Hand-over note after Tuesday's visit. The customer is a small firm that builds laboratory instruments to order, each for one pharmaceutical quality lab. They want a floor-standing automated tablet dissolution tester and expect to sell 40 a year.

Today a technician drops the tablets, draws and filters the samples by hand, then empties and rinses the glassware. The machine should do all of that unattended.

**What it must do**
- Seven stirred one-litre vessels, pharmacopoeia paddle method (apparatus 2), 500 or 900 mL each, at 37 ± 0.5 °C.
- Stir at 25 to 200 rpm.
- Warm 7 L of medium from 20 to 37 °C within 15 minutes.
- Hold tablets, or capsules up to size 00, for at least six runs.
- Take at least eight sets of seven samples before reloading, each through a fresh filter. Sample flow at least 40 mL/min per vessel.
- Empty and wash the vessels between runs.
- Survive media down to pH 1.2.

**What it must fit**
- A bay 1,350 mm wide under a duct at 1,800 mm, which it must clear in every position. It rolls in through a 900 mm doorway.
- No more than 230 kg dry.
- 230 V from a 10 A socket, 1,950 W. Air at 6 bar, 6 mm tube. Water G1/2, medium by 10 mm hose, drain 25 mm hose.
- The lab's 25 mm luer syringe filters (32 mm housing) and 11.6 × 32 mm vials.

**Safety and service**
- Nothing driven may press a trapped hand with more than 150 N.
- It must not tip under a 200 N push at its highest working part, with everything that pulls out pulled out.
- The user must be able to take out one vessel without losing the paddle heights.
- Laboratory equipment safety to IEC 61010-1.

**Price**
It should cost no more than €24,000 to make. Orders come singly, so they don't want money tied up in tooling.

## Design

**Seven vessels in a 1,350 mm bay**

The bay width decides the plan. A one-litre vessel has a flange of about 120 mm, so seven in one row with 2 mm gaps need 852 mm. Filters, samples and pump need nearly 600 mm more, which makes about 1,450 mm. I stagger the vessels instead, three in front and four behind, over a cabinet 590 mm wide. Putting the sampling equipment behind them fails at the doorway: vessels, lift and electrical bay reach 620 mm back, and a 370 mm sampler makes 990 mm. So it goes into a rack on the right, 458 mm clear.

The cabinet and rack are 1.5 mm folded sheet on a welded frame of 30 × 30 × 2 tube. Self-supporting 3 mm sheet would save about 19 kg of tube, but add 59 kg on 5 m² of panel. From an estimated 200 kg that gives 240 kg, over the limit.

For heat I compare jackets with one water bath. Seven jackets mean seven heaters and controls. One acrylic bath with one 800 W flow heater is cheaper and lets the user see the tablets. A second 800 W heater warms the medium in an 11 L tank before filling: 7 × 4,186 × 17 / 800 = 623 s, or 10.4 minutes before losses.

**One head, one belt, one tablet drive**

All paddles hang from one head. Seven motors would allow seven speeds, which nobody asked for, and would cost more. One 70 W motor drives all seven spindles by a toothed belt. A paddle at 250 rpm takes about 0.013 N m in water. With its seals I allow 0.1 N m, so 0.7 N m in all against 1.0 N m available. Each spindle runs in two 6802 bearings whose near faces are 49 mm apart, on an aluminium hub screwed metal to metal to the 10 mm head plate.

The tablets sit in seven toothed rings around the hubs, each with eight pockets of 18 × 24 mm and a blank that shuts the chute. A 24-tooth pinion at the middle of three 81-tooth rings drives all three directly. That sets the vessel pitch: 78.75 × √3 = 136.4 mm. Two idler gears reach the outer rings. Loaded rings weigh about 0.2 kg each, so their friction is about 0.2 N m in all. The stepper gives 0.9 N m at a ring. The pockets are in loose acetal cassettes that lift out for washing.

Samples leave through the hollow paddle shafts, so no separate probe disturbs the flow. Cross holes sit 36 and 60 mm above the blade's lower edge, midway between blade and surface at 500 and 900 mL. A screw shuts the unused one.

**Lifting without crushing a hand**

To take out a back vessel, its neck must pass over the front flanges, which puts its rim at about 1,450 mm. If the whole paddle had to clear that, the head would rise 413 mm and its vent hose would reach 1,846 mm, into the duct. So the paddle unscrews just under the lid, and its upper shaft stays set. The head then rises 280 mm, leaving 14 mm over the rim, and the hose tops out at 1,713 mm.

A Tr16×4 screw lifts the head on two 304 tubes, 30 mm outside and 20 mm inside. The head weighs 225 N. Its middle hangs about 154 mm ahead of the tubes, which puts 160 N on each level of bushes and costs about 48 N in friction. Lid wipers add 21 N. Lifting therefore needs about 300 N; the drive gives 900 N.

A nut fixed to the head could press that 900 N onto a hand. So the crosshead only rests on two posts above the nut, and springs carry 110 N of the weight. A trapped hand takes 225 − 110 = 115 N as the crosshead leaves the posts. A sensor then stops the motor. On a free descent 225 − 48 − 21 − 110 = 46 N still holds the crosshead down, so the sensor isn't fooled. Lowering also needs two keys held.

The screw alone holds the head only while its thread friction stays above 0.09. Below that, the head could sink onto hands at a vessel, so the motor has a brake that holds without power. Without friction the head would turn the screw with 225 × 4 / 2π = 143 N mm. The brake holds 100 N mm ahead of the 14:1 gearhead, or 1,400 N mm at the screw. It makes the motor 40 mm longer, and only 29 mm are free under the lift's top plate, so it reaches up through a hole in that plate.

**Draining, filtering and dosing**

A suction tube would leave a puddle in each round bottom. Instead, a flush PTFE plug in each vessel's neck rises 15 mm on an air cylinder. It leaves a ring 5 mm wide round its stem and stays 9 mm below the paddle. Closing needs about 40 N; the cylinder gives 90 N. Metal that touches the medium is 316; valve bodies and lids are PVC.

In the rack, a tower of six clear tubes holds about 40 nested filters each. Loaded, it weighs about 3 kg, so rim friction is at most 0.6 N m against 1.0 N m. A wedge-topped pusher lifts the stack off the lowest filter and pushes the row on by 32 mm. Renewing seven takes 7 × 2 × 82 / 40 = 29 s. An air cylinder then brings down seven sprung nozzles, which need 7 × 26 = 182 N at their 3 mm give. It offers 225 N, a thin margin. Ten rows of vials step under the outlets on a tray.

The pump has seven ceramic pistons of 8 mm on one shaft. Each stroke of 5 mm moves 0.25 mL, so 200 rpm gives 50 mL/min. At 3 bar a piston sees 15 N, and seven on a 2.5 mm throw need at most 0.26 N m. That leaves most of the 1.6 N m for springs and seals. The pump stands on a drawer so that its heads can be reached.

**Processes for 40 a year**

The price and the single orders rule out moulds for housings. Sheet is laser-cut and folded, plates are milled and round pieces turned. The pump hood, motor cap, filter chute and used-filter bin are sintered from nylon powder. Only the silicone key mat needs a mould, a plain two-part aluminium one. Motors, cylinders, solenoid valves, heaters, vessels and slides are bought.

**Wires, tubes and assembly**

Wires climb inside the left lift tube and 16 liquid lines inside the right one, with loops below for the stroke. The controller lies behind the bath under a gasketed lid.

The frame is welded first, then drilled in one jig, so its holes don't inherit weld distortion. Fluid units go into a stainless drip pan, followed by deck, lift, bath and vessels. The head is built on a bench and lowered onto two stops whose noses centre it. Rack, pump and panels come last. For service, the head cover comes off after two knobs, three rear screws, the sampling unions with their tubes, and the cover's own leads.

**Against the brief**

- Width: met in use, 1,198 mm over the hinges and screw heads. The door, open at a right angle, needs 37 mm on the left, which leaves 1,350 − 37 − 1,183 = 130 mm beside the rack. A stock bin 246 mm long couldn't come out there, so the used-filter bin is 80 mm long and leaves 50 mm for the hand in its grip slot. A filter fits a box of 32 × 32 × 22 mm, so the 70 of ten sets need 1.6 L; the bin holds 2.45 L below the slot. The reach down the gap, and how the filters heap, are to be tested.
- Doorway: met, 826 mm from tray nose to drain fitting, against 900 mm.
- Duct: met, 1,713 mm with the head up, under a duct at 1,800 mm.
- Mass: about 200 kg, an estimate to be weighed.
- Stirring: top speed met, 250 rpm by the drive's rating for the 200 rpm needed. Steady running at 25 rpm, wobble and the 37 ± 0.5 °C are to be tested.
- Warm-up: 10.4 minutes calculated, to be tested with losses.
- Tablets: met, eight runs against six. A size 00 capsule, about 23.3 mm long, stands in a 24 mm pocket. Samples: met, ten sets against eight, and the tower holds far more than their 70 filters.
- Sample flow: 50 mL/min calculated, to be tested through a loaded filter.
- Emptying and washing: provided for; cleanliness to be tested.
- pH 1.2: to be tested. Warm acid chloride can pit 316 if it isn't rinsed. If it still pits with rinsing, the wetted metal must change to a nickel alloy such as C-276.
- Trapped hand: 115 N at lift-off. It rises as the springs relax during the motor's overrun, and reaches 150 N once they have lost 35 N. Their rate and the overrun must be worked out, then tested. The filter clamp can press with up to 260 N. That is over the limit, so its guard is closed at the rear too, but for seven slots 6 mm wide for the tubes. The clamp stays 40 mm clear of them. The sample tray and the filter slide can each press with 150 N at their drives' peak, which leaves no margin. Their motor current must be limited further and the force measured.
- Tipping: 200 N at 1,648 mm is 330 N m, so the centre of mass must lie at least 168 mm inside the line of the feet. To be measured with drawer, tray and used-filter bin out.
- Vessel removal: met, with the paddle's height kept by its upper shaft. The two clips on the vessel's flange must be unscrewed first. For a back vessel, the paddles in front of it come off too.
- Power: met. 1,600 W of heat plus 350 W at 24 V is 1,950 W, and the supply's own loss would come on top. So the controller holds the bath heater back while the medium heater is on. Even if the supply lost a fifth of what it draws, that makes 800 + 350 / 0.8 = 1,238 W. A cold bath then warms more slowly. Medium is warmed only between runs, or the bath would cool during a test, and a run starts only once the bath is back at 37 °C.
- Service connections: met, with a 6 mm air line, a G1/2 water union, a 10 mm medium union and a 25 mm drain barb. Filters and vials: met, 32 mm housings in a 32.9 mm track and 11.6 mm vials in 12 mm holes.
- IEC 61010-1: to be tested. The red isolator is the only stop.
- Cost: not costed, so the €24,000 isn't shown. Parts and working hours must be priced before release. The single stirring motor, shared tablet drive, single bath and near absence of moulds serve it.

I accept some weak spots. One failed belt stops all seven vessels, and all tablets drop together. The changer takes only filters with a 32 mm housing.

design.py (build123d, millimetres) builds the pieces and their assembly, and ends with product, the parts list, where each made piece names the folder of its shop programs. Its other words: bodies: what moves as one, the first standing still; joins: how the copies of a body hold; joints: a tree, each at 0 in the pose drawn; stops: copies that meet at the end of a range; couples: gears, screws, belts and cables; followers: pushed along until they touch; springs: their two ends; cables: drawn only; order: each copy with the way it comes from, and how far; show: about six seconds of the product at work; yearly: how many are made in a year; spec: the ratings, loads, sizes and flows of such a product; drives: what moves each axis; tools: tool points with their payload. Part 1 of 7:

FILE: design.py
"""Automated tablet dissolution tester: seven stirred vessels on a fluid cabinet, with a filter changer and a sampling pump in a side rack."""

import math
from collections import Counter

from build123d import *


UP, DOWN, LEFT, RIGHT, FRONT, BACK = (0, 0, 1), (0, 0, -1), (-1, 0, 0), (1, 0, 0), (0, -1, 0), (0, 1, 0)


def polar(radius, angle, centre=(0, 0)):
    return centre[0] + radius * math.cos(math.radians(angle)), centre[1] + radius * math.sin(math.radians(angle))


def about(middle, size):
    return middle - size / 2, middle + size / 2


# ---------------------------------------------------------------- cabinet and rack
SHEET = 1.5
EDGE_BREAK, LONG_EDGE = 0.2, 25  # the panels' cut edges are broken by brushing before they are folded and coated
CABINET_W, PILLAR_X, LINER_X, WIDTH = 590, 692, 1150, 1183
DEPTH = 720
MID = CABINET_W / 2
PLINTH, DOOR_TOP, DECK, RACK_TOP, SHELF = 100, 939, 972, 945, 805
DOOR_T, SHELF_LIP = 25, 26
TUBE, TUBE_WALL, TUBE_R = 30, 2, 3  # welded frame
CROSS_W, PAN_BEARERS = 15, (110, 320, 505)  # the narrow cross rails leave room for a socket on the valve nuts
LEFT_X, LATCH_X, SILL_X, RIGHT_X = SHEET + TUBE / 2, CABINET_W - TUBE / 2, PILLAR_X - SHEET - TUBE / 2, WIDTH - SHEET - TUBE / 2
FRONT_Y, BEARER_Y, REAR_Y = DOOR_T + 2 + TUBE / 2, 277, DEPTH - SHEET - TUBE / 2
SILL_Z, RAIL_Z = PLINTH + TUBE / 2, DECK - SHEET - TUBE / 2
SILL_TOP, POST_TOP, INSIDE_REAR = PLINTH + TUBE, DECK - SHEET - TUBE, DEPTH - SHEET
PANEL_ROWS = (160, 520, 900)
CASTOR_PLATE = (80, 60, 12)
CASTORS = [(x, y) for x in (45, WIDTH - 45) for y in (70, 650)]
VENT_W, VENT_H, VENT_PITCH, VENT_COUNT, VENT_ROWS = 5, 20, 12, 43, (170, 198)
HINGE_AXIS, HINGE_ROWS, HINGE_H, HINGE_LEAF, HINGE_HOLES = (-7, 26), (215, 855), 50, 5, 15
LATCH, LATCH_D, LATCH_HOLE = (519, 812), 62, 50
CAM_Y, LATCH_FACE = FRONT_Y + TUBE / 2 + 0.5, LATCH_X - TUBE / 2
DOOR_SWITCH, SWITCH_T, SWITCH_HOLES = (LATCH_FACE, FRONT_Y, 918), 13, 22  # the lift runs only while the door is shut
DOOR_TAG, TAG_FEET = (LATCH_FACE - SWITCH_T / 2, 14), 36  # under the door's top flange, 6 in front of the switch
TAG_STUDS = [(DOOR_TAG[0] + s * TAG_FEET / 2, DOOR_TAG[1]) for s in (-1, 1)]
ISOLATOR, ISOLATOR_W, PANEL_HOLE = (641, 826), 66, 22
BULKHEAD, BULKHEAD_HOLE, LOCK_NUT_H = 16, 16.5, 5  # M16 x 1.5 through sheet
MEDIUM_PORT, WATER_PORT, DRAIN_PORT, AIR_PORT, MAINS_PORT = (405, 460), (435, 400), (100, 400), (620, 460), (640, 300)  # rear panel
INLET_HOLES, GROMMET_D = 20, 40
LOOM_HOLE, INLET_HOLE, PUMP_CORD_HOLE, RETURN_HOLE = PILLAR_HOLES = (450, 860), (420, 250), (470, 420), (495, 905)
HATCH_X, HATCH_Y, HATCH_H = (600, 684), (150, 310), 28
BRACKET_X, BRACKET_Y, BRACKET_Z = 997, (210, 410), 595
BIN_L, BIN_W, BIN_H, BIN_PLAY = 246, 190, 130, 3
USED_L, USED_W, USED_H = 80, 250, 170  # short, so that it comes out within the bay
USED_BIN, BIN_Z = (1123, 465), 235  # the bin of used filters pulls out through the rack's side wall

# ---------------------------------------------------------------- fluid equipment
PAN_X, PAN_Y, PAN_H = (10, 682), (60, 686), 30
PAN_FLOOR = SILL_TOP + SHEET
TANK, TANK_D, TANK_H, TANK_WALL, TANK_END, TANK_BASE = (190, 205), 250, 320, 9.6, 15, 25
TANK_GASKET, TANK_NECK, SUMP_D, SUMP_Z = 3, 8, 20, 9
TANK_OUTLET, TANK_WELL = (TANK_D / 2 + 5, 0, SUMP_Z + 5), (TANK_D / 2, 0, TANK_BASE + 20)  # both at the side, so that nothing long hangs from the lid
TANK_SPIGOT = TANK_D - 2 * TANK_WALL - 2.8  # loose in the raw pipe's bore
BALANCE_W, BALANCE_H = 270, 60
TANK_Z = PAN_FLOOR + BALANCE_H
TANK_PORTS = [polar(80, a) for a in (30, 150, 90, -30)] + [(0, 0)]  # inlet, vacuum, vent, return, spray
DIAPHRAGM_PUMPS = [(100, 540), (210, 540), (320, 540)]  # waste, vacuum, medium
BATH_PUMP, HEATERS, INLET_VALVE = (500, 540), [(520, 230), (620, 230)], (420, 630)
PUMP_FEET, HEATER_FEET, TERMINAL_FEET, FOOT_T = 76, 84, 176, 3
DRAIN_TERMINAL, LEAK_SENSOR, LEAK_FEET = (560, 400), (200, 420), 44
TANK_VALVE, TANK_VALVE_H, TANK_VALVE_FEET, AIR_UNIT, AIR_UNIT_H = (400, 400), 60, 96, (620, 560), 150
STRAINER, STRAINER_W, STRAINER_HEAD, STRAINER_H = (515, 100, 660), 60, 40, 120  # on the latch post just behind the door, with nothing under its bowl
MANIFOLD_L, MANIFOLD_OUT, DRAIN_Z = 470, 170, 928

# ---------------------------------------------------------------- bath and vessels
MODULE, RING_TEETH, PINION_TEETH, PINION_H, FOOT_TEETH, BACKLASH = 1.5, 81, 24, 12, 90, 0.15
MESH = MODULE * (RING_TEETH + PINION_TEETH) / 2
PITCH, ROW_STEP, FRONT_ROW = MESH * math.sqrt(3), 1.5 * MESH, 85
BACK_ROW = FRONT_ROW + ROW_STEP
VESSELS = [(MID + (k - 3) * PITCH / 2, FRONT_ROW if k % 2 else BACK_ROW) for k in range(7)]
BATH_X, BATH_Y, BATH_FLOOR, BATH_WALL = (15, 575), (8, 290), 10, 8
BATH_BED, PLATE_Z, PLATE_T = DECK + BATH_FLOOR, 1201, 12
PLATE_TOP = PLATE_Z + PLATE_T
BATH_H = PLATE_Z - BATH_BED - 1  # the posts carry the plate, not the walls
BATH_POSTS = [(x, y) for x in (9, CABINET_W - 9) for y in (13, BEARER_Y)]
BATH_PORTS = [(92, 105), (540, 243)]
RISER, RETURN_LEG, RETURN_Z = (68, 105), (42, 160), 1060  # the heated water rises, turns over, and leaves downward 90 under the surface
BATH_PROBE, PROBE_LEAD, FILLER, FILLER_D = (MID, 270), (325, 386), (45, 140), 24
VALANCE_FLAT, VALANCE_END_H, VALANCE_H, VALANCE_BOW, VALANCE_T = 190, 19, 43, 8, 2
VESSEL_BORE, VESSEL_WALL, VESSEL_H, FLANGE_D, FLANGE_T = 102, 3, 208, 120, 5  # USP one-litre vessel
VESSEL_HOLE, CUSHION_T = 112, 1.5  # a soft ring centres and carries each vessel
RIM = PLATE_TOP + CUSHION_T + FLANGE_T
BOTTOM = RIM - VESSEL_H
NECK_D, NECK_BORE, NECK_L, NECK_GAP = 26, 16, 22, 3.5
CLIPS = [(MID + (k - 4) * PITCH / 2, FRONT_ROW if k % 2 else BACK_ROW) for k in range(9)]
CLIP_D, CLIP_H = 22, 10
HEAD_STOPS, STOP_D = [(MID - 222, 40), (MID + 222, 40)], 26
STOP_SEAT, STOP_NOSE = 14, 16
FOOT_D, FOOT_H, GASKET_D, GASKET_FREE, GASKET_T = 66, 16, 48, 2, 1.6
FOOT_Z = BATH_BED + GASKET_T
VALVE_THREAD, VALVE_L, VALVE_STROKE, STEM_D, PLUG_H, PLUG_HUB = 36, 98, 15, 6, 8, 7
VALVE_END, VALVE_WAIST = FOOT_Z - VALVE_L, VALVE_THREAD - 2.5
STEM_Z = VALVE_END + 13
STEM_L = BOTTOM - PLUG_H - PLUG_HUB - STEM_Z
PADDLE_TOP, PADDLE_BOTTOM, PADDLE_H, PADDLE_T, PADDLE_GAP, SHAFT_D = 74.5, 42, 19, 4, 25, 10  # USP apparatus 2
PADDLE_TURNS = (20, 50, 0, 65, 30, 10, 75)
JOINT_Z, JOINT_THREAD, JOINT_L = 1195, 8, 11  # the paddle shaft unscrews under the lid
JOINT_LAND, JOINT_SEAL, JOINT_GROOVE_D, JOINT_BORE, JOINT_MOUTH = 1, 3, 6.2, 8.1, 8.7  # its O-ring enters by a lead-in of 17 degrees, and seals behind it
INTAKES = (36, 60)  # above the blade's lower edge: midway between blade and surface at 500 and at 900 mL

# ---------------------------------------------------------------- lift and electrical bay
HOUSING_Y, HOUSING_TOP = (296, 620), 1213
LIFT, LIFT_Y, LIFT_PLATE = 280, 340, 12
LIFT_SPAN = (HOUSING_Y[0] + SHEET, 384)
LIFT_BED, LIFT_TOP = DECK + LIFT_PLATE, 1188
RODS, ROD_D, ROD_BORE, ROD_THREAD = [(MID - 165, LIFT_Y), (MID + 165, LIFT_Y)], 30, 20, 25
BUSH_D, BUSH_L = 36, 25
COLUMNS, COLUMN_D = [(MID + x, LIFT_Y + y) for x in (-230, 230) for y in (-27, 27)], 20
CROSSHEAD_TOP, CROSSHEAD_T, LEAD, LIFT_SCREW_L = 670, 15, 4, 440
FLOAT, POST_H, POST_SEAT, NUT_PLATE_T, GUIDE_D = 30, 60, 14, 10, 10  # the head only rests on the nut's posts, and can rise FLOAT off them
NUT_POSTS, FLOAT_SENSOR = [(MID + s * 50, LIFT_Y) for s in (-1, 1)], (MID + 85, LIFT_Y)
CROSSHEAD_Z = CROSSHEAD_TOP - CROSSHEAD_T
POST_Z, NUT_Z = CROSSHEAD_Z - POST_H, CROSSHEAD_Z - POST_H - NUT_PLATE_T
FLOAT_SPRING_D, FLOAT_WIRE = 24, 1.8
FLAG_H, FLOAT_GAP, FLOAT_SENSOR_L = 5.3, 1, 70  # the float sensor looks at the head of a steel screw
FLOAT_SENSOR_Z = CROSSHEAD_Z - FLAG_H - FLOAT_GAP - FLOAT_SENSOR_L
LANTERN_H, LIFT_MOTOR_PCD, LIFT_PIN = 45, 40, 5
HOME_SENSOR, TOP_SENSOR = (MID + 80, LIFT_Y), (MID - 80, LIFT_Y)
BAY_Y, BAY_Z = (392, 600), DECK + 16
SUPPLY, BOARD_AT, BOARD_SIZE, BOARD_T, BOARD_LIFT = (185, 530), (420, 470), (180, 120), 1.6, 8
BOARD_HOLES = [(x * (BOARD_SIZE[0] / 2 - 6), y * (BOARD_SIZE[1] / 2 - 6)) for x in (-1, 1) for y in (-1, 1)] + [(8, 21), (32, -39)]
RELAYS, BREAKER, CABLE_SLOT, SLOT_L, SLOT_W = [(170, 428), (250, 428)], (90, 428), 609, 470, 14
SERVICE_X, SERVICE_Y, SERVICE_RIM, FOAM_FREE, FOAM_T = (52, 538), (416, 590), 20, 3, 2
SERVICE_Z, FRAME_EARTH = HOUSING_TOP + FOAM_T, (LEFT_X, REAR_Y - TUBE / 2 - 1, 820)
EARTH_STUDS = {  # head, way, sheet
    "Rear panel": ((MAINS_PORT[0], DEPTH, 250), FRONT, SHEET), "Pillar": ((PILLAR_X, 640, 400), LEFT, SHEET), "Electrical plate": ((310, 570, BAY_Z - 2), UP, 2),
    "Rear housing": ((300, HOUSING_Y[1], 1095), FRONT, SHEET), "Service lid": ((300, 560, SERVICE_Z + SHEET), DOWN, SHEET),
    "Deck": ((400, 665, DECK), DOWN, SHEET), "Left panel": ((0, 120, 880), RIGHT, SHEET), "Door": ((70, 14, DOOR_TOP), DOWN, SHEET),
}


def row(names, start, step):
    return {name: (start[0] + k * step[0], start[1] + k * step[1]) for k, name in enumerate(names)}


OUTPUT_PLUGS = row(["waste pump", "vacuum pump", "medium pump", "bath pump", "fill valve", "wash valve", "bath relay", "medium relay", "vacuum controller"], (-38, 50), (13, 0))
STEPPER_PLUGS = row(["magazine", "carousel", "filter slide", "sample tray"], (-62, -50), (25, 0))
DRIVE_PLUGS = row(["lift", "stirrer"], (42, -50), (23, 0))
BUS_PLUGS = row(["pump", "keypad", "dosing valves", "drain valves", "rack valves", "balance"], (80, -35), (0, 15))
SENSOR_PLUGS = row(["head down", "head up", "magazine home", "slide home", "bath probe"], (-80, -35), (0, 15))
SAFETY_PLUGS = row(["head seated", "door shut"], (60, 20), (0, -9))
SUPPLY_PLUG, KEY_BOARD_PLUG = (-62, 50), (50, 0)

# ---------------------------------------------------------------- head
HEAD_Z, HEAD_TOP, COVER_T, POD = 1233, 1335, 2, 15
HEAD_DEPTH, HEAD_PLATE = 372, 10
BED = HEAD_Z + HEAD_PLATE
FASCIA_W, CONSOLE_X = 218, 338
KEYPAD, KEYPAD_SIZE, DISPLAY, DISPLAY_SIZE = (464, 1284), (205, 86), (-48, 5), (75, 40)
KEYS = [*[(x, y) for x in (57, 71, 85) for y in (28, 14, 0, -14)], *[polar(12, a, (18, 6)) for a in (0, 90, 180, 270)], *[(x, -30) for x in (-75, -57, -39, -21, 4, 18, 32, 57, 71, 85)]]
KEY_W, KEY_H, CONSOLE_WALL, KEY_BOARD_Y, KEY_BOARD_SIZE = 10, 9, 3, 11, (228, 88)
KEY_BOARD_HOLES = [(x, y) for x in (-102, -34, 34, 102) for y in (-39.5, 39.5)]
KEY_MAT_FEET = [(-86, -30), (-9, -30), (45, -30), (92, -21), (92, 21), (4, 30)]
KNOBS, HEAD_SOCKET, SIDE_KNOB, VENT_GLAND = [(MID - 270, 250), (MID + 270, 250)], (486, 140), (60, 1302), (385, 335)
CAP_D, CAP_H = 66, 33
HUB_D, HUB_H, HUB_SPIGOT, HUB_PCD = 44, 54, 28, 36
HUB_HOLES, LID_HOLES = [[polar(HUB_PCD / 2, first + a) for a in (0, 120, 240)] for first in (90, 30)]  # hub and lid each have their own screws
SPINDLE_D, BEARING_D, BEARING_W = 15, 24, 5  # 6802
SPINDLE_Z, SEAT_D, SEAT_BORE = BED - BEARING_W, SPINDLE_D + 0.01, BEARING_D - 0.01
BELT_Z, BELT_W, BELT_T, BELT_PITCH, BIG_TEETH, SMALL_TEETH, IDLER_D = 1300, 6, 1.2, 3, 40, 20, 19  # HTD 3M
BIG_R, SMALL_R = [round(n * BELT_PITCH / math.tau - 0.38, 2) for n in (BIG_TEETH, SMALL_TEETH)]
COLLAR_Z, COLLAR_H, SHAFT_TOP, UNION_H = BELT_Z + 17, 8, HEAD_TOP + 3, 21
STIR_MOTOR, MOTOR_PLATE_Z, MOTOR_PLATE_T = (MID, 261.2), BED + 65, 6
MOTOR_POSTS = [(MID + s * x, y) for x, y in ((30, 262), (34, 283)) for s in (-1, 1)]  # all outside the belt's loop
FRONT_IDLERS, REAR_IDLERS = [(MID + s * PITCH / 2, FRONT_ROW) for s in (-1, 1)], [(MID + s * 30, BACK_ROW) for s in (-1, 1)]
POCKETS, POCKET_D, POCKET_R, RING_H, LOAD_ANGLE = 9, 18, 36, 15, 90
POCKET_H, HUB_FLANGE = 24, HUB_D + 4  # a size 00 capsule stands in a pocket
POCKET_STEP, CASSETTE_POCKETS = 360 / POCKETS, 4
CASSETTE_ANGLES = [POCKET_STEP * (CASSETTE_POCKETS * k + (CASSETTE_POCKETS - 1) / 2) for k in (0, 1)]
WINDOW_R, SPOKE, CASSETTE_LIP, CASSETTE_PLAY = (25, 47.2), 3, 49, 0.2
CHUTE = polar(POCKET_R, LOAD_ANGLE - POCKET_STEP)
HOME_R, HOME_ANGLE = 54, -50
PINIONS = [(MID + s * PITCH, FRONT_ROW + MESH) for s in (-1, 0, 1)]
BRIDGE_POSTS, BRIDGE_Z, BRIDGE_T = [(MID + s * PITCH / 2, BACK_ROW - MESH) for s in (-1, 1)], BED + 25, 3
RING_SENSOR = polar(HOME_R, HOME_ANGLE, VESSELS[2])
NEMA17, NEMA23 = 31, 47.14  # screw squares
LID_D, NOZZLES, NOZZLE_PORT_Z, RISER_Y = 112, [(-6, 35), (6, 35)], HEAD_Z - 7, 283
LID_SPIGOT, WIPER_BORE, WIPER_D, WIPER_T, WIPER_Z, LID_VENT = 98, 94, VESSEL_BORE + 1, 1, 3, (-40, 0)
UNION_SHANK, UNION_HOLE, SEAL_D = 16, 20, 6
DOSER_Y, DOSER_L, DOSER_H, SAMPLE_HOLE = 308, 470, 45, 42
UNION_PORT, UNION_WAY, BARB_L, INLET_THREAD = Vector(9.25, 0, 10.75), Vector(1, 0, 1).normalized(), 9, 25

# ---------------------------------------------------------------- filter changer
TOWER, TOWER_TOP, CROWN_D, CROWN_T = (792, 90), 1555, 132, 8
CHANNELS, CHANNEL_R, CHANNEL_D, CHANNEL_BORE, TOWER_FOOT_H, TUBE_SEAT = 6, 44, 38, 33, 15, 4
TOWER_ROD_D, TOWER_COLLARS, TOWER_COLLAR_D, TOWER_COLLAR_H = 20, (1213, 1502), 49.6, 26
TUBE_Z, ROD_Z = RACK_TOP + TOWER_FOOT_H - TUBE_SEAT, RACK_TOP + TOWER_FOOT_H + 1
TOWER_PINION = (TOWER[0], TOWER[1] + MODULE * (FOOT_TEETH + PINION_TEETH) / 2)
PIVOT_D, PIVOT_PIN, PIVOT_L, PIVOT_HOLES = 44, 15, 45, [(x, y) for x in (-11, 11) for y in (-10, 10)]
INDEX_R = 60
TOWER_SENSOR = polar(INDEX_R, -90, TOWER)
CHANGER_T, CHANGER_Y, LEDGE = 10, 205, 15
CHANGER_Z = RACK_TOP - CHANGER_T
TRACK_Y, TRACK_W, TRACK_X, TRACK_Z, TRACK_FLOOR = TOWER[1], 56, (866, 1092), 880, 906
FILTER_D, FILTER_T, FILTER_PITCH, FILTER_NEST, LUER_L = 32, 5, 32, 15, 8  # 25 mm luer syringe filter; in the track they touch
GROOVE_Z = TRACK_FLOOR - LUER_L - 1  # for the filters' outlets
FILTER_X = [TRACK_X[0] + FILTER_PITCH * (k + 0.5) for k in range(7)]
FEED_X, FEED_Z, SLIDE_STROKE, SLIDE_AXIS_Z = 733, 896, 82, 872
PUSH_X, FORK_L, FORK_W, FORK_Z = TRACK_X[0] - SLIDE_STROKE, 30, 24, FILTER_T + 0.5
PUSHER_TAIL, PUSHER_H = FEED_X + 3 - PUSH_X, FILTER_NEST + LUER_L
PUSHER_SIDE = [(PUSHER_TAIL, 0), (FORK_L, 0), (FORK_L, FORK_Z + 4), (5, PUSHER_H), (PUSHER_TAIL, PUSHER_H)]
CARRIER_X, CARRIER_T = 742, 14
DROP, BUSH_OD, BUSH_Z = (TOWER[0] + CHANNEL_R, TRACK_Y), 42, TRACK_FLOOR + FILTER_T + 1.5
BUSH_H, BUSH_SLOT_W, BUSH_SLOT_H = RACK_TOP - BUSH_Z, FORK_W + 0.6, TRACK_FLOOR + PUSHER_H + 1 - BUSH_Z
CLAMP_X, CLAMP_Z, CLAMP_T, CLAMP_STROKE = FILTER_X[3], 962, 10, 15
CLAMP_Y = TRACK_Y + TRACK_W / 2 + 21
NOZZLE_TIP, NOZZLE_FLOAT = TRACK_FLOOR + FILTER_NEST + 5, 5  # the nozzles seat after 12 and give 3
OUTLET_Y, OUTLET_Z, OUTLET_T, OUTLET_STROKE, OUTLET_BODY = CLAMP_Y + 36, 863, 6, 10, (890, 933)
SOCKET_Z, SOCKET_D, SOCKET_H, SOCKET_THREAD, SOCKET_SEAT, SOCKET_GROOVE = 883, 14, 12.5, 10, 8, 1.5
GUARD_X, GUARD_Y, GUARD_TOP, GUARD_T = (865, 1098), (60, 200), 1014, 4
GUARD_POSTS = [(CLAMP_X + s * 2.5 * FILTER_PITCH, 185) for s in (-1, 1)]
DIVERTER_Y, DIVERTER_H, NEEDLE_L = (TRACK_Y - 20, TRACK_Y + 26), 14, 3
RELIEF_Y, RELIEF_W, RELIEF_H = 227, 24, 50
BOX_X, BOX_Y, BOX_TOP, BOX_COUPLINGS = about(CLAMP_X, 234), (207, 370), 1015, [(897, 315), (921, 315)]
CHUTE_AT, CHUTE_SLOPE, PIPE_D, PIPE_L = (1114, 92, 885), 33, 40, 520
CHUTE_WAY = (0, *polar(1, CHUTE_SLOPE - 90))
PIPE_CLIP = Plane(Vector(CHUTE_AT) + Vector(CHUTE_WAY) * 450, RIGHT, CHUTE_WAY)
SAMPLE_X, SAMPLE_NOSE, SAMPLE_TRAVEL, SAMPLE_GUIDES = about(CLAMP_X, 222), -70, 170, (240, 340)  # the tray passes each side of the valve box by 3
GLIDE_W, GLIDE_T, GLIDE_Y, GLIDE_SINK = 18, 3, (5, 355), 0.4  # the tray runs on two strips
SAMPLE_Z, GLIDE_XS = SHELF + GLIDE_T, about(CLAMP_X, 184)
GUIDES = [(x, y) for x in GLIDE_XS for y in SAMPLE_GUIDES]
TRAY_FEET, TRAY_FOOT_HOLE = [(CLAMP_X + s * 100, SAMPLE_NOSE + 16) for s in (-1, 1)], 5
RACK_H, VIAL_D, VIAL_H, VIAL_SEAT, ROWS, ROW_PITCH = 22, 11.6, 32, 20, 10, 14  # 11 mm vials, a row for each time point
VIALS = [(x, TRACK_Y + ROW_PITCH * k) for k in range(ROWS) for x in FILTER_X]
RACK_AT, RACK_PINS = (CLAMP_X, TRACK_Y + ROW_PITCH * (ROWS - 1) / 2), [(-80, -50), (80, 35)]  # the rack fits one way round only
TRAY_END, TRAY_AXIS_Z, TRAY_SCREW_L = SAMPLE_GUIDES[1] + SAMPLE_TRAVEL + 20, SAMPLE_Z + 25, 210
TRAY_MOTOR_Y, TRAY_BRACKET_T, TRAY_SENSOR_X = TRAY_END + 22, 2, CLAMP_X + 33
TERMINAL, VACUUM_BOX, DUCT, STRIP, AIR_FILTER = (980, 660), (748, 340), (642, 520), (791, 45), (720, 22)
STRIP_PORTS = [(16 * (k - 3), 20, 9) for k in range(7)]  # at the strip's back
PLATE_GRIP = (1126, 160)
TUBE_RISER = (1118, 420)

# ---------------------------------------------------------------- drawer and pump (pump sizes from the shaft's axis at the underside)
DRAWER_OUT, DRAWER_TOP, DRAWER_LIP, TRAY_Z, TRAY_H, TRAY_REAR = 236, 218, 20, 140, 60, 114
SLIDE_T, SLIDE_L, SLIDE_Y, SLIDE_Z = 12.7, 350, 22, 170
PUMP = Pos(924, -82, TRAY_Z + SHEET)
PUMP_PLATE, PUMP_H, HOOD_H, HOOD_WALL = 8, 454, 79, 2.5
PUMP_FACE, PUMP_REAR, PUMP_HALF, PUMP_CORNER, COLUMN_W, COLUMN_T, WINDOW_T = -78, 40, 152, -46, 104, 12, 3
HOOD_Z = PUMP_H + PUMP_PLATE
HOOD_FACE, HOOD_FLAT, HOOD_HALF, HOOD_CORNER, HOOD_REAR = -98, 65, 158, -58, 46
PUMP_HEADS = [(14 if k % 2 == 0 else -14, 435 - 58 * k) for k in range(7)]
PUMP_HEAD_D, PUMP_HEAD_L, PUMP_HEAD_HOLES, PORT_DEPTH = 36, 24, 13.5, 17.5
PISTON_D, PISTON_L, THROW, PUMP_SHAFT_D, SHOE_T = 8, 60, 2.5, 24, 4
CAM_SEAT, CAM_D, CAM_W, CAM_COLLAR, CAM_COLLAR_H = 35, 47, 7, 38.5, 9  # a 6807 bearing on each eccentric
CAM_SCREW_Z, GLAND_THREAD, GLAND_L, GLAND_NOSE = (CAM_W + CAM_COLLAR_H) / 2, 16, 6, 3
TAPPET_Y, TAPPET_WEB, TAPPET_L, TAPPET_H, TAPPET_PINS = -CAM_D / 2, 5, 22, 16, (-36, 36)
CAMS = [(math.copysign(THROW, x), z) for x, z in PUMP_HEADS]  # the two rows of heads work half a turn apart, so their springs balance
PIN_D, PIN_L, PIN_SEAT = 8, 50, 7
FLOATING_SEAT, PUMP_WASHER_H = BEARING_D + 0.02, 1.5  # the shaft's top bearing slides in its seat under a wave washer
SHOE_Y = TAPPET_Y - TAPPET_WEB
SPRING_D, SPRING_WIRE, PUMP_SPRING_L = 24, 2, SHOE_Y - SHOE_T - PUMP_FACE - COLUMN_T
PUMP_MOTOR, BELT_TAKE_UP, PUMP_BELT_Z, PUMP_PILLARS = (-100, 0), 6, HOOD_Z + 6, [(-141, 28), (141, 28)]
HANDLE, PUMP_DISPLAY_Z = [(-64, 27), (64, 27)], HOOD_Z + 44
UNF, PORT_FLOOR = (6.35, 0.907), 10.7  # 1/4-28 flat-bottom sample port
PUMP_BOARD, PUMP_BOARD_SIZE, PUMP_BOARD_Z, LEAD_HOLE = (85, -15), (80, 50), HOOD_Z + 20, (100, 25)
PUMP_BOARD_HOLES = [(x * (PUMP_BOARD_SIZE[0] / 2 - 5), y * (PUMP_BOARD_SIZE[1] / 2 - 5)) for x in (-1, 1) for y in (-1, 1)]
PUMP_PLUGS = {**row(["bus", "motor"], (-20, 18), (20, 0)), **row(["lamps", "display", "knob"], (-20, -18), (20, 0))}

# ---------------------------------------------------------------- screws
COARSE = {3: 0.5, 4: 0.7, 5: 0.8, 6: 1, 8: 1.25, 10: 1.5, 12: 1.75}
CLEARANCE = {2.9: 3.2, 3: 3.4, 4: 4.5, 5: 5.5, 6: 6.6, 8: 9}
CLINCH = {3: (4.2, 6.3, 1.5), 4: (5.4, 7.9, 2)}  # shank, body, height
RIVET_D, RIVET_L, RIVET_CLEARANCE = 6, 10, 5  # M4 rivet nut; the frame is drilled in one jig after welding, and what is screwed to it floats by 0.5 each way
STANDARDS = {"Cap": "ISO4762 M", "Button": "ISO7380 M", "Countersunk": "ISO10642 M", "Set": "ISO4026 M", "Tapping": "TAPPING "}


class Screws:
    """Like screws that go in at one step. points: where the heads bear; way: the side the heads face; grip: their nuts sit that far below the heads."""

    sets, count = [], Counter()

    def __init__(self, kind, size, length, way, points, grip=None, frame=Location(), nut="Clinch"):
        self.kind, self.size, self.length, self.way, self.points, self.grip = kind, size, length, way, points, grip
        self.name, self.nut_name = f"{kind} screw {'ST' if kind == 'Tapping' else 'M'}{size}x{length}", f"{nut} nut M{size}"
        self.hole = RIVET_CLEARANCE if nut == "Rivet" else CLEARANCE[size]
        self.places = [frame * Plane(p, z_dir=way).location for p in points]
        self.nut_places = [place * Pos(0, 0, -grip) * Rot(180, 0, 0) for place in self.places] if grip else []
        self.copies, self.nuts = self.number(self.name, self.places), self.number(self.nut_name, self.nut_places)
        self.sets.append(self)

    def number(self, name, places):
        self.count[name] += len(places)
        return [f"{name}-{self.count[name] - k}" for k in reversed(range(len(places)))]


def into_frame(kind, length, way, points, grip=SHEET):
    """M4 screws into rivet nuts in the frame's tubes."""
    return Screws(kind, 4, length, way, points, grip, nut="Rivet")


def level(z, points):
    return [(x, y, z) for x, y in points]


def around(centres, offsets):
    return [(x + u, y + v) for x, y in centres for u, v in offsets]


def square(side):
    return [(u * side / 2, v * side / 2) for u in (-1, 1) for v in (-1, 1)]


def feet(centres, span, z):
    """A bought unit stands on two lugs that lie span apart along x."""
    return level(z + FOOT_T, around(centres, [(-span / 2, 0), (span / 2, 0)]))


POST_YS = (FRONT_Y, REAR_Y)
left_panel_screws = into_frame("Button", 12, LEFT, [(0, y, z) for y in POST_YS for z in PANEL_ROWS])
rear_panel_screws = into_frame("Button", 12, BACK, [(x, DEPTH, z) for x in (LEFT_X, LATCH_X, RIGHT_X) for z in (200, 480, 860)] + [(x, DEPTH, SILL_Z) for x in (MID, 900)])
inlet_screws = Screws("Button", 3, 8, BACK, [(MAINS_PORT[0] + s * INLET_HOLES, DEPTH + 3, MAINS_PORT[1]) for s in (-1, 1)], grip=3 + SHEET)
wall_screws = into_frame("Button", 12, RIGHT, [(WIDTH, y, z) for y in POST_YS for z in PANEL_ROWS])
liner_screws = into_frame("Button", 12, LEFT, [(LINER_X, y, z) for y in POST_YS for z in (300, 600)])
pillar_foot_screws = into_frame("Button", 12, RIGHT, [(PILLAR_X, y, SILL_Z) for y in (120, 370, 620)])
pillar_post_screws = Screws("Cap", 4, 8, LEFT, [(CABINET_W - TUBE_WALL, FRONT_Y, z) for z in (300, 700)], grip=TUBE_WALL + SHEET)
shelf_left_screws = Screws("Button", 4, 8, RIGHT, [(PILLAR_X + SHEET, y, SHELF - 15) for y in (FRONT_Y, 370, REAR_Y)], grip=2 * SHEET)
shelf_right_screws = into_frame("Button", 12, LEFT, [(LINER_X - SHEET, y, SHELF - 15) for y in POST_YS], 2 * SHEET)
rack_floor_screws = into_frame("Button", 12, UP, [(x, y, SILL_TOP + SHEET) for x in (740, 1100) for y in POST_YS])
pan_screws = into_frame("Button", 12, UP, [(x, y, PAN_FLOOR) for x in (LEFT_X + 6, SILL_X - 6) for y in (200, 580)])
hinge_post_screws = into_frame("Button", 16, LEFT, [(-HINGE_LEAF, FRONT_Y, z + s * HINGE_HOLES) for z in HINGE_ROWS for s in (-1, 1)], HINGE_LEAF + SHEET)
hinge_door_screws = Screws("Button", 4, 10, LEFT, [(-HINGE_LEAF, 13, z + s * HINGE_HOLES) for z in HINGE_ROWS for s in (-1, 1)], grip=HINGE_LEAF + SHEET)
cam_screw = Screws("Cap", 5, 10, BACK, [(LATCH[0], CAM_Y + 3, LATCH[1])])
door_switch_screws = into_frame("Cap", 25, LEFT, [(LATCH_FACE - SWITCH_T, FRONT_Y, z) for z in about(DOOR_SWITCH[2], SWITCH_HOLES)], SWITCH_T)
strainer_screws = into_frame("Button", 16, LEFT, [(LATCH_FACE - FOOT_T, FRONT_Y, z) for z in about(STRAINER[2] - STRAINER_HEAD / 2, 24)], FOOT_T)
earth_screw = into_frame("Button", 12, FRONT, [FRAME_EARTH], 1)
PAN_UNITS = {BALANCE_W + 16: [TANK], PUMP_FEET: [*DIAPHRAGM_PUMPS, BATH_PUMP, INLET_VALVE, AIR_UNIT], HEATER_FEET: HEATERS, TERMINAL_FEET: [DRAIN_TERMINAL], LEAK_FEET: [LEAK_SENSOR], TANK_VALVE_FEET: [TANK_VALVE]}
PAN_STUDS = [point[:2] for span, centres in PAN_UNITS.items() for point in feet(centres, span, PAN_FLOOR)]
manifold_screws = into_frame("Cap", 35, DOWN, [(MID + s * (MANIFOLD_L / 2 - 10), BEARER_Y, POST_TOP - 25) for s in (-1, 1)], 25)

post_front_screws = Screws("Cap", 5, 12, DOWN, level(DECK - SHEET, BATH_POSTS[0::2]))
post_rear_screws = Screws("Cap", 5, 12, DOWN, level(DECK - SHEET - TUBE_WALL, BATH_POSTS[1::2]))
plate_screws = Screws("Button", 5, 20, UP, level(PLATE_TOP, BATH_POSTS))
valance_screws = Screws("Button", 3, 8, FRONT, [(MID + s * 70, -VALANCE_BOW, PLATE_Z + PLATE_T / 2) for s in (-1, 1)])
clip_screws = Screws("Countersunk", 4, 20, UP, level(PLATE_TOP + CLIP_H, CLIPS))

lift_base_screws = into_frame("Cap", 25, UP, [(x, LIFT_Y + y, LIFT_BED) for x in (LEFT_X + 6, LATCH_X - 6) for y in (-25, 25)], LIFT_PLATE + SHEET)
column_foot_screws = Screws("Countersunk", 6, 25, DOWN, level(DECK, COLUMNS))
column_top_screws = Screws("Cap", 6, 25, UP, level(LIFT_TOP + LIFT_PLATE, COLUMNS))
lift_motor_screws = Screws("Cap", 5, 65, DOWN, level(DECK, [polar(LIFT_MOTOR_PCD / 2, a, (MID, LIFT_Y)) for a in (45, 135, 225, 315)]))
lift_nut_screws = Screws("Cap", 5, 20, DOWN, level(NUT_Z - 10, [(MID + s * 19, LIFT_Y) for s in (-1, 1)]))
coupling_screw = Screws("Set", 4, 5, BACK, [(MID, LIFT_Y + 10.5, LIFT_BED + 28)])
bay_screws = into_frame("Button", 12, UP, [(x, y, DECK + 2) for x in (LEFT_X + 6, LATCH_X - 6) for y in (420, 570)], 2 + SHEET)
bay_unit_screws = Screws("Cap", 4, 8, UP, feet([SUPPLY], 231, BAY_Z) + feet([*RELAYS, BREAKER], 58, BAY_Z), grip=FOOT_T + 2)
SERVICE_ROWS = (SERVICE_Y[0] - SERVICE_RIM / 2, SERVICE_Y[1] + SERVICE_RIM / 2)
service_screws = Screws("Button", 4, 10, UP, level(SERVICE_Z + SHEET, [(MID + 120 * k, y) for k in range(-2, 3) for y in SERVICE_ROWS] + [(x, sum(SERVICE_Y) / 2) for x in (SERVICE_X[0] - SERVICE_RIM / 2, SERVICE_X[1] + SERVICE_RIM / 2)]), grip=2 * SHEET + FOAM_T)
board_screws = Screws("Button", 3, 8, UP, level(BAY_Z + BOARD_LIFT + BOARD_T, around([BOARD_AT], BOARD_HOLES)))
housing_front_screws = Screws("Button", 4, 8, FRONT, [(x, HOUSING_Y[0], DECK + LIFT_PLATE / 2) for x in (95, CABINET_W - 95)])
housing_foot_screws = into_frame("Button", 12, UP, [(x, HOUSING_Y[1] + 13, DECK + SHEET) for x in (LEFT_X, LATCH_X)], 2 * SHEET)
SIDE_XS, SIDE_Z = (13, CABINET_W - 13), 1060
side_top_screws = Screws("Button", 4, 8, UP, [(x, sum(HOUSING_Y) / 2 + y, HOUSING_TOP) for x in SIDE_XS for y in (-100, 100)], grip=2 * SHEET)
side_front_screws = Screws("Button", 4, 8, FRONT, [(x, HOUSING_Y[0], SIDE_Z) for x in SIDE_XS], grip=2 * SHEET)
side_rear_screws = Screws("Button", 4, 8, BACK, [(x, HOUSING_Y[1], SIDE_Z) for x in SIDE_XS], grip=2 * SHEET)

LID_H = HEAD_Z - RIM + 8
hub_screws = Screws("Cap", 4, 20, DOWN, level(HEAD_Z, around(VESSELS, HUB_HOLES)))
lid_screws = Screws("Cap", 4, 30, DOWN, level(HEAD_Z - LID_H - 1, around(VESSELS, LID_HOLES)))  # on wide washers, at 1 N m: 13 MPa on the lid
pulley_screws = Screws("Set", 4, 6, FRONT, [(x, y - SPINDLE_D / 2 - 6, BELT_Z + 12.5) for x, y in VESSELS])
collar_screws = Screws("Set", 4, 8, FRONT, [(x, y - SHAFT_D / 2 - 8, COLLAR_Z + COLLAR_H / 2) for x, y in VESSELS])
motor_pulley_screw = Screws("Set", 4, 5, BACK, [(MID, STIR_MOTOR[1] + 8.5, BELT_Z + BELT_W - 12.5)])
stir_motor_screws = Screws("Cap", 3, 10, DOWN, level(MOTOR_PLATE_Z, around([STIR_MOTOR], [(-16.5, 0), (16.5, 0)])))
motor_plate_screws = Screws("Button", 5, 12, UP, level(MOTOR_PLATE_Z + MOTOR_PLATE_T, MOTOR_POSTS))
front_idler_screws = Screws("Cap", 6, 16, UP, level(BELT_Z + BELT_W, FRONT_IDLERS))
rear_idler_screws = Screws("Cap", 6, 14, DOWN, level(BELT_Z, REAR_IDLERS))
gear_screws = Screws("Cap", 4, 25, UP, level(BED + RING_H + 2, PINIONS[0::2]))
ring_motor_screws = Screws("Cap", 3, 8, DOWN, level(BRIDGE_Z, around([PINIONS[1]], square(NEMA17))))
ring_pinion_screw = Screws("Set", 4, 8, FRONT, [(MID, PINIONS[1][1] - 10, BED + 18.5)])
bridge_screws = Screws("Button", 5, 12, UP, level(BRIDGE_Z + BRIDGE_T, BRIDGE_POSTS))
doser_screws = Screws("Cap", 4, 50, UP, [(MID + s * (DOSER_L / 2 - 8), DOSER_Y, BED + DOSER_H - 3) for s in (-1, 1)])
cover_screws = Screws("Button", 4, 10, BACK, [(x, HEAD_DEPTH, HEAD_Z + HEAD_PLATE / 2) for x in (60, MID, CABINET_W - 60)])
fascia_screws = Screws("Button", 4, 10, BACK, [(x, POD + COVER_T, z) for x in (20, FASCIA_W - 20) for z in (1255, 1315)])
console_screws = Screws("Button", 3, 10, BACK, [(x, POD + COVER_T, z) for x in (CONSOLE_X + 5, CABINET_W - 5) for z in (1266, 1302)])
key_board_screws = Screws("Button", 3, 8, BACK, [(KEYPAD[0] + x, KEY_BOARD_Y + BOARD_T, KEYPAD[1] + z) for x, z in KEY_BOARD_HOLES])
cap_screws = Screws("Tapping", 2.9, 9.5, DOWN, level(HEAD_TOP - COVER_T, around([STIR_MOTOR], [(0, -28.8), (0, 28.8)])))

LEDGE_XS = (PILLAR_X + LEDGE / 2, LINER_X - LEDGE / 2)
TRACK_WALLS, SUNK_Z = (TRACK_Y - 22, TRACK_Y + 22), RACK_TOP - 2.5
left_ledge_screws = Screws("Countersunk", 4, 20, RIGHT, [(PILLAR_X + LEDGE, y, CHANGER_Z - LEDGE / 2) for y in (70, 130)], grip=LEDGE + SHEET)
right_ledge_screws = Screws("Countersunk", 4, 20, LEFT, [(LINER_X - LEDGE, y, CHANGER_Z - LEDGE / 2) for y in (70, 130)], grip=LEDGE + SHEET)
changer_screws = Screws("Button", 4, 20, UP, [(x, y, RACK_TOP) for x in LEDGE_XS for y in (25, 175)])
feed_screws = Screws("Button", 4, 20, UP, [(x, y, SUNK_Z) for x in (765, 855) for y in TRACK_WALLS])
track_screws = Screws("Button", 4, 20, UP, [(x, y, SUNK_Z) for x in (898, 1058) for y in TRACK_WALLS])
chute_screws = Screws("Tapping", 2.9, 19, UP, [(1113, y, RACK_TOP) for y in (TRACK_Y - 24, TRACK_Y + 26)])
stripper_screws = Screws("Button", 4, 12, UP, [(CLAMP_X + s * 1.5 * FILTER_PITCH, TRACK_Y, SUNK_Z) for s in (-1, 1)], grip=SUNK_Z - CHANGER_Z + SHEET)
guard_screws = Screws("Button", 5, 12, UP, level(GUARD_TOP, GUARD_POSTS))
relief_screws = Screws("Button", 4, 10, UP, [(CLAMP_X + s * 78, RELIEF_Y, BOX_TOP) for s in (-1, 1)])
diverter_screws = Screws("Countersunk", 4, 16, UP, [(CLAMP_X + s * 48, TRACK_Y + 17, OUTLET_Z + OUTLET_T) for s in (-1, 1)])
outlet_screws = Screws("Button", 4, 12, DOWN, [(CLAMP_X + s * 12, OUTLET_Y, OUTLET_Z) for s in (-1, 1)])
pipe_screws = Screws("Button", 4, 8, LEFT, [tuple(PIPE_CLIP.from_local_coords((LINER_X - CHUTE_AT[0] - 3, s * 30, 0))) for s in (-1, 1)], grip=3 + SHEET)
pivot_screws = Screws("Button", 5, 20, DOWN, level(CHANGER_Z, around([TOWER], PIVOT_HOLES)))
tower_motor_screws = Screws("Button", 3, 12, UP, level(SUNK_Z, around([TOWER_PINION], square(NEMA17))))
tower_pinion_screw = Screws("Set", 4, 8, (*polar(1, 82.5), 0), [(*polar(10, 82.5, TOWER_PINION), RACK_TOP + 18.5)])
crown_screw = Screws("Countersunk", 6, 20, UP, [(*TOWER, TOWER_TOP)])
tower_collar_screws = Screws("Set", 4, 12, FRONT, [(TOWER[0], TOWER[1] - TOWER_ROD_D / 2 - 12, z + TOWER_COLLAR_H / 2) for z in TOWER_COLLARS])
slide_plate_screws = Screws("Cap", 4, 12, LEFT, [(FEED_X - 3, y, 915) for y in TRACK_WALLS])
slide_motor_screws = Screws("Button", 3, 8, RIGHT, [(FEED_X, y, z) for y, z in around([(TRACK_Y, SLIDE_AXIS_Z)], square(NEMA17))])
slide_nut_screws = Screws("Cap", 3, 10, RIGHT, [(CARRIER_X + CARRIER_T + 3.5, TRACK_Y + s * 8.5, SLIDE_AXIS_Z) for s in (-1, 1)])
carrier_screws = Screws("Cap", 3, 20, UP, [(CARRIER_X + CARRIER_T / 2 + s * 3.5, TRACK_Y, TRACK_FLOOR + 10) for s in (-1, 1)])
cylinder_screws = Screws("Cap", 5, 90, BACK, [(CLAMP_X + s * 16, OUTLET_Y + 15, TRACK_Z + 19) for s in (-1, 1)])
bar_screws = Screws("Cap", 5, 18, UP, [(CLAMP_X + s * 20, CLAMP_Y, CLAMP_Z + CLAMP_T) for s in (-1, 1)])
box_screws = Screws("Button", 4, 8, UP, [(x, y, SHELF + SHEET) for x in (BOX_X[0] - 13, BOX_X[1] + 13) for y in (BOX_Y[0] + 20, BOX_Y[1] - 20)], grip=2 * SHEET)
guide_screws = Screws("Button", 4, 16, UP, level(SAMPLE_Z + 5, GUIDES), grip=5 + GLIDE_T + SHEET)
glide_screws = Screws("Countersunk", 3, 8, UP, [(x, GLIDE_Y[0] + 20, SAMPLE_Z - GLIDE_SINK) for x in GLIDE_XS], grip=GLIDE_T - GLIDE_SINK + SHEET)
tray_nut_screws = Screws("Cap", 3, 8, BACK, [(CLAMP_X + s * 8.5, TRAY_END + 3.5, TRAY_AXIS_Z) for s in (-1, 1)], grip=3.5 + SHEET)
tray_motor_screws = Screws("Button", 3, 8, FRONT, [(x, TRAY_MOTOR_Y - TRAY_BRACKET_T, z) for x, z in around([(CLAMP_X, TRAY_AXIS_Z)], square(NEMA17))])
tray_bracket_screws = Screws("Cap", 4, 8, UP, [(CLAMP_X + s * 33, TRAY_MOTOR_Y + 26, SHELF + TRAY_BRACKET_T) for s in (-1, 1)], grip=TRAY_BRACKET_T + SHEET)
shelf_unit_screws = Screws("Cap", 4, 8, UP, feet([TERMINAL], TERMINAL_FEET, SHELF) + feet([STRIP], 124, SHELF) + level(SHELF + FOOT_T, around([VACUUM_BOX], [(0, -68), (0, 68)])), grip=FOOT_T + SHEET)
duct_screws = Screws("Cap", 4, 8, UP, level(RACK_TOP + FOOT_T, around([DUCT], [(0, -48), (0, 48)])), grip=FOOT_T + SHEET)
hatch_screws = Screws("Button", 4, 8, UP, [(sum(HATCH_X) / 2, y, RACK_TOP + SHEET) for y in (180, 280)], grip=2 * SHEET)
bracket_screws = Screws("Button", 4, 8, RIGHT, [(PILLAR_X + SHEET, y, BRACKET_Z + z) for y in (235, 385) for z in (25, 70)], grip=2 * SHEET)
bin_shelf_screws = Screws("Button", 4, 8, LEFT, [(LINER_X - SHEET, y, BIN_Z - 20) for y in about(USED_BIN[1], 130)], grip=2 * SHEET)

SLIDE_HOLES, RUNNER_HOLES = (148, 318), (44, 274)
left_slide_screws = Screws("Button", 4, 8, RIGHT, [(PILLAR_X + SHEET, SLIDE_Y + y, SLIDE_Z) for y in SLIDE_HOLES], grip=2 * SHEET)
right_slide_screws = Screws("Button", 4, 8, LEFT, [(LINER_X - SHEET, SLIDE_Y + y, SLIDE_Z) for y in SLIDE_HOLES], grip=2 * SHEET)
left_runner_screws = Screws("Button", 4, 8, RIGHT, [(PILLAR_X + SLIDE_T + SHEET, SLIDE_Y - DRAWER_OUT + y, SLIDE_Z) for y in RUNNER_HOLES])
right_runner_screws = Screws("Button", 4, 8, LEFT, [(LINER_X - SLIDE_T - SHEET, SLIDE_Y - DRAWER_OUT + y, SLIDE_Z) for y in RUNNER_HOLES])
PUMP_TIES = [(s * 45, PUMP_FACE + COLUMN_T / 2) for s in (-1, 1)] + PUMP_PILLARS
PUMP_HOLD = [(s * 100, -20) for s in (-1, 1)]
pump_foot_screws = Screws("Countersunk", 5, 20, DOWN, level(0, PUMP_TIES), frame=PUMP)

pump_top_screws = Screws("Cap", 5, 20, UP, level(HOOD_Z, PUMP_TIES), frame=PUMP)
pump_hold_screws = Screws("Button", 4, 8, DOWN, level(-SHEET, PUMP_HOLD), frame=PUMP)
pump_head_screws = Screws("Cap", 3, 30, FRONT, [(x, PUMP_FACE - PUMP_HEAD_L, z + s * PUMP_HEAD_HOLES) for x, z in PUMP_HEADS for s in (-1, 1)], frame=PUMP)
eccentric_screws = [Screws("Set", 5, 10, (s, 0, 0), [(s * (PUMP_SHAFT_D / 2 + 8), 0, z + CAM_SCREW_Z) for x, z in CAMS if s * x > 0], frame=PUMP) for s in (1, -1)]
oil_screws = Screws("Button", 4, 8, FRONT, [(math.copysign(26, -x), PUMP_FACE, z) for x, z in PUMP_HEADS], frame=PUMP)  # one beside each head shuts the hole through which its tappet is oiled
pump_motor_screws = Screws("Cap", 4, 12, UP, level(HOOD_Z, around([PUMP_MOTOR], square(NEMA23))), frame=PUMP)
pump_pulley_screw = Screws("Set", 4, 8, FRONT, [(0, -SPINDLE_D / 2 - 6.5, PUMP_BELT_Z + 12.5)], frame=PUMP)
pump_motor_pulley_screw = Screws("Set", 4, 5, FRONT, [(PUMP_MOTOR[0], -8.5, PUMP_BELT_Z + 12.5)], frame=PUMP)
PLATE_MIDS = (PUMP_PLATE / 2, PUMP_H + PUMP_PLATE / 2)
left_window_screws = Screws("Button", 3, 10, LEFT, [(-PUMP_HALF - WINDOW_T, y, z) for y in (-30, 10) for z in PLATE_MIDS], frame=PUMP)
right_window_screws = Screws("Button", 3, 10, RIGHT, [(PUMP_HALF + WINDOW_T, y, z) for y in (-30, 10) for z in PLATE_MIDS], frame=PUMP)
pump_back_screws = Screws("Button", 3, 8, BACK, [(s * 40, PUMP_REAR + SHEET, z) for s in (-1, 1) for z in PLATE_MIDS], frame=PUMP)
handle_screws = Screws("Cap", 5, 18, UP, level(HOOD_Z + HOOD_H + 4, HANDLE), frame=PUMP)
pump_board_screws = Screws("Button", 3, 8, UP, level(PUMP_BOARD_Z + BOARD_T, around([PUMP_BOARD], PUMP_BOARD_HOLES)), frame=PUMP)


# ---------------------------------------------------------------- features
def outline(points, plane=Plane.XY):
    """A sketch through corners (u, v) or (u, v, radius)."""
    with BuildSketch() as sketch:
        Polygon(*[p[:2] for p in points], align=None)
        for u, v, radius in [p for p in points if len(p) == 3]:
            fillet(sketch.vertices().sort_by_distance((u, v, 0))[0], radius)
    return plane * sketch.sketch


def prism(points, axis, span, mode=Mode.ADD):
    """Extrudes an outline along x, y or z over span; the outline gives the other two coordinates in that order."""
    plane, way = {"x": (Plane.YZ.offset(span[0]), RIGHT), "y": (Plane.XZ.offset(-span[0]), BACK), "z": (Plane.XY.offset(span[0]), UP)}[axis]
    extrude(outline(points, plane), span[1] - span[0], dir=way, mode=mode)


def oblong(u, v, radius=0):
    """The corners of a rectangle over the spans u and v."""
    return [(a, b, radius) if radius else (a, b) for a, b in ((u[0], v[0]), (u[1], v[0]), (u[1], v[1]), (u[0], v[1]))]


def block(x, y, z, mode=Mode.ADD):
    with Locations((x[0], y[0], z[0])):
        Box(x[1] - x[0], y[1] - y[0], z[1] - z[0], align=Align.MIN, mode=mode)


def turned(points, at=(0, 0, 0), way=UP, mode=Mode.ADD):
    """Revolves a profile of (diameter, height) corners about way."""
    plane = Plane(at, z_dir=way)
    revolve(outline([(p[0] / 2, *p[1:]) for p in points], plane * Plane.XZ.location), Axis(at, way), mode=mode)


def boss(d, length, points=((0, 0, 0),), way=UP, mode=Mode.ADD):
    with Locations(*[Plane(p, z_dir=way) for p in points]):
        Cylinder(d / 2, length, align=(Align.CENTER, Align.CENTER, Align.MIN), mode=mode)


def drill(d, depth, points=((0, 0, 0),), way=UP):
    """Holes that start at points and run along way."""
    boss(d, depth, points, way, Mode.SUBTRACT)


def hexagon(across, z):
    prism([polar(across / math.sqrt(3), a) for a in range(30, 390, 60)], "z", z)


def slot(length, width, at, way, depth, along=RIGHT):
    with BuildSketch(Plane(at, x_dir=along, z_dir=way)) as sketch:
        SlotOverall(length, width)
    extrude(sketch.sketch, depth, mode=Mode.SUBTRACT)


def tapped(size, depth, points=((0, 0, 0),), way=UP, pitch=None):
    """Threaded holes at the major diameter, with the tap drill three pitches deeper."""
    pitch = pitch or COARSE[size]
    drill(size, depth, points, way)
    drill(tap_drill(size, pitch), depth + 3 * pitch, points, way)


def tap_drill(size, pitch):
    return math.ceil(round((size - pitch) * 10, 3)) / 10


def inward(screws):
    return tuple(-v for v in screws.way)


def clear(*sets):
    """Clearance holes for these screws, countersunk where they need it."""
    for screws in sets:
        d = screws.hole
        drill(d, screws.length + 2, screws.points, inward(screws))
        if screws.kind == "Countersunk":
            head = 2.24 * screws.size
            for point in screws.points:
                turned([(0, 0), (head, 0), (d, (d - head) / 2), (0, (d - head) / 2)], point, screws.way, Mode.SUBTRACT)


def tap(*sets):
    for screws in sets:
        if screws.kind == "Tapping":
            drill(0.8 * screws.size, screws.length + 1, screws.points, inward(screws))
        else:
            tapped(screws.size, screws.length + 2 * COARSE[screws.size], screws.points, inward(screws))


def rivet(*sets):
    """Holes for the rivet nuts of these screws."""
    for screws in sets:
        drill(RIVET_D, screws.grip + TUBE_WALL, screws.points, inward(screws))


def sink_in_tube(screws):
    """The heads bear inside a frame tube, and pass a larger hole in its other wall."""
    clear(screws)
    drill({4: 7.5, 5: 8.8}[screws.size], TUBE, screws.points, screws.way)


def clinch(*sets):
    """Holes for the clinch nuts of these screws."""
    for screws in sets:
        drill(CLINCH[screws.size][0], screws.length, screws.points, inward(screws))


def earth_hole(sheet):
    head, way, thickness = EARTH_STUDS[sheet]
    drill(4, thickness, [head], way)


def folded(points, axis, span, t=SHEET, radius=None):
    """Folded sheet: points run along one face, the metal lies to their left, and the bends have that inside radius (t if left out)."""
    radius, corners = radius or t, [Vector(p) for p in points]
    runs = [(b - a).normalized() for a, b in zip(corners, corners[1:])]
    near, far = [], []
    for corner, before, after in zip(corners, [runs[0], *runs], [*runs, runs[-1]]):
        across = Vector(-before.Y - after.Y, before.X + after.X) * (t / (1 + before.dot(after)))
        turn = before.cross(after).Z
        radii = [(), ()] if abs(turn) < 1e-6 else [(radius + t,), (radius,)][:: 1 if turn > 0 else -1]
        near.append((corner.X, corner.Y, *radii[0]))
        far.append((corner.X + across.X, corner.Y + across.Y, *radii[1]))
    prism(near + far[::-1], axis, span)


def pan(x, y, z, face, sides, t=SHEET):
    """A folded pan that fills x, y, z: its flat lies toward face, with a flange toward each of sides. An earlier flange covers the edge of a later one."""
    def axis(way):
        return [abs(v) for v in way].index(1)

    def cut_back(spans, way, by):
        low, high = spans[axis(way)]
        spans[axis(way)] = (low, high - by) if sum(way) > 0 else (low + by, high)

    def skin(way):
        spans = [x, y, z]
        cut_back(spans, tuple(-v for v in way), spans[axis(way)][1] - spans[axis(way)][0] - t)
        return spans

    flat = skin(face)
    for side in sides:
        cut_back(flat, side, 2 * t)
    block(*flat)
    for k, side in enumerate(sides):
        along = 3 - axis(face) - axis(side)
        leg = skin(side)
        cut_back(leg, face, 2 * t)
        for other in sides[:k]:
            if axis(other) == along:
                cut_back(leg, other, t + 0.2)
        block(*leg)
        centre = Vector(*[flat[i][0] if i == along else leg[i][sum(face) > 0] if i == axis(face) else flat[i][sum(side) > 0] for i in range(3)])
        edge = Face(Wire.make_polygon([centre + Vector(face) * t, centre + Vector(face) * 2 * t, *[centre + Vector(face) * r + Vector(*[i == along for i in range(3)]) * (flat[along][1] - flat[along][0]) for r in (2 * t, t)]]))
        revolve(edge, Axis(centre, Vector(face).cross(Vector(side))), 90)


def break_cut_edges(sheet, size, longer_than=LONG_EDGE):
    """Breaks a sheet's long cut edges, slots and windows on both faces; a size of 0 leaves them as the laser cuts them."""
    if not size:
        return
    normals = {}
    for face in sheet.faces():
        for edge in face.edges().filter_by(GeomType.LINE):
            normals.setdefault(edge, []).append(face.normal_at(edge.center()))
    rim = [edge for edge, sides in normals.items() if edge.length > longer_than and sides[0].dot(sides[-1]) < 0.5]
    windows = [edge for face in sheet.faces() for wire in face.inner_wires() if len(wire.edges()) > 1 for edge in wire.edges()]
    chamfer(list(dict.fromkeys(rim + windows)), size)


def square_tube(axis, u, v, span, width=TUBE):
    """Frame tube along axis, with its middle at u, v."""
    prism(oblong(about(u, width), about(v, TUBE), TUBE_R), axis, span)
    prism(oblong(about(u, width - 2 * TUBE_WALL), about(v, TUBE - 2 * TUBE_WALL), TUBE_R - TUBE_WALL), axis, span, Mode.SUBTRACT)


def gear(teeth, z):
    """Involute spur teeth, 20 degrees, with a tooth on +x."""
    pitch_r = MODULE * teeth / 2
    base, root, tip = pitch_r * math.cos(math.radians(20)), pitch_r - 1.25 * MODULE, pitch_r + MODULE

    def half(radius):
        angles = [math.acos(min(base / r, 1)) for r in (pitch_r, radius)]
        return math.degrees((math.pi * MODULE / 2 - BACKLASH) / (2 * pitch_r) + math.tan(angles[0]) - angles[0] - math.tan(angles[1]) + angles[1])

    edges = []
    for a in [360 * k / teeth for k in range(teeth)]:
        rising, falling = [[(*polar(r, a + s * half(r)), z[0]) for r in (root, pitch_r, tip)] for s in (-1, 1)]
        onward = (*polar(root, a + 360 / teeth - half(root)), z[0])
        edges += [Edge.make_three_point_arc(*rising), Edge.make_line(rising[2], falling[2]), Edge.make_three_point_arc(*falling[::-1]), Edge.make_line(falling[0], onward)]
    extrude(Face(Wire(edges)), z[1] - z[0], dir=UP)


def belt_face(wheels, offset):
    """The face inside a belt that runs anticlockwise over wheels (centre, radius); an idler on its back has a negative radius."""
    spans = []
    for (a, ra), (b, rb) in zip(wheels, wheels[1:] + wheels[:1]):
        angle = math.degrees(math.atan2(b[1] - a[1], b[0] - a[0]) - math.acos((ra - rb) / math.dist(a, b)))
        spans.append((polar(ra + offset, angle, a), polar(rb + offset, angle, b)))
    with BuildSketch() as sketch:
        with BuildLine():
            for (start, end), (onward, _) in zip(spans, spans[1:] + spans[:1]):
                TangentArc(end, onward, tangent=Line(start, end) % 1)
        make_face()
    return sketch.sketch


# ================================================================ frame
RAIL_SPAN, SILL_SPAN = (SHEET, WIDTH - SHEET), (FRONT_Y + TUBE / 2, REAR_Y - TUBE / 2)
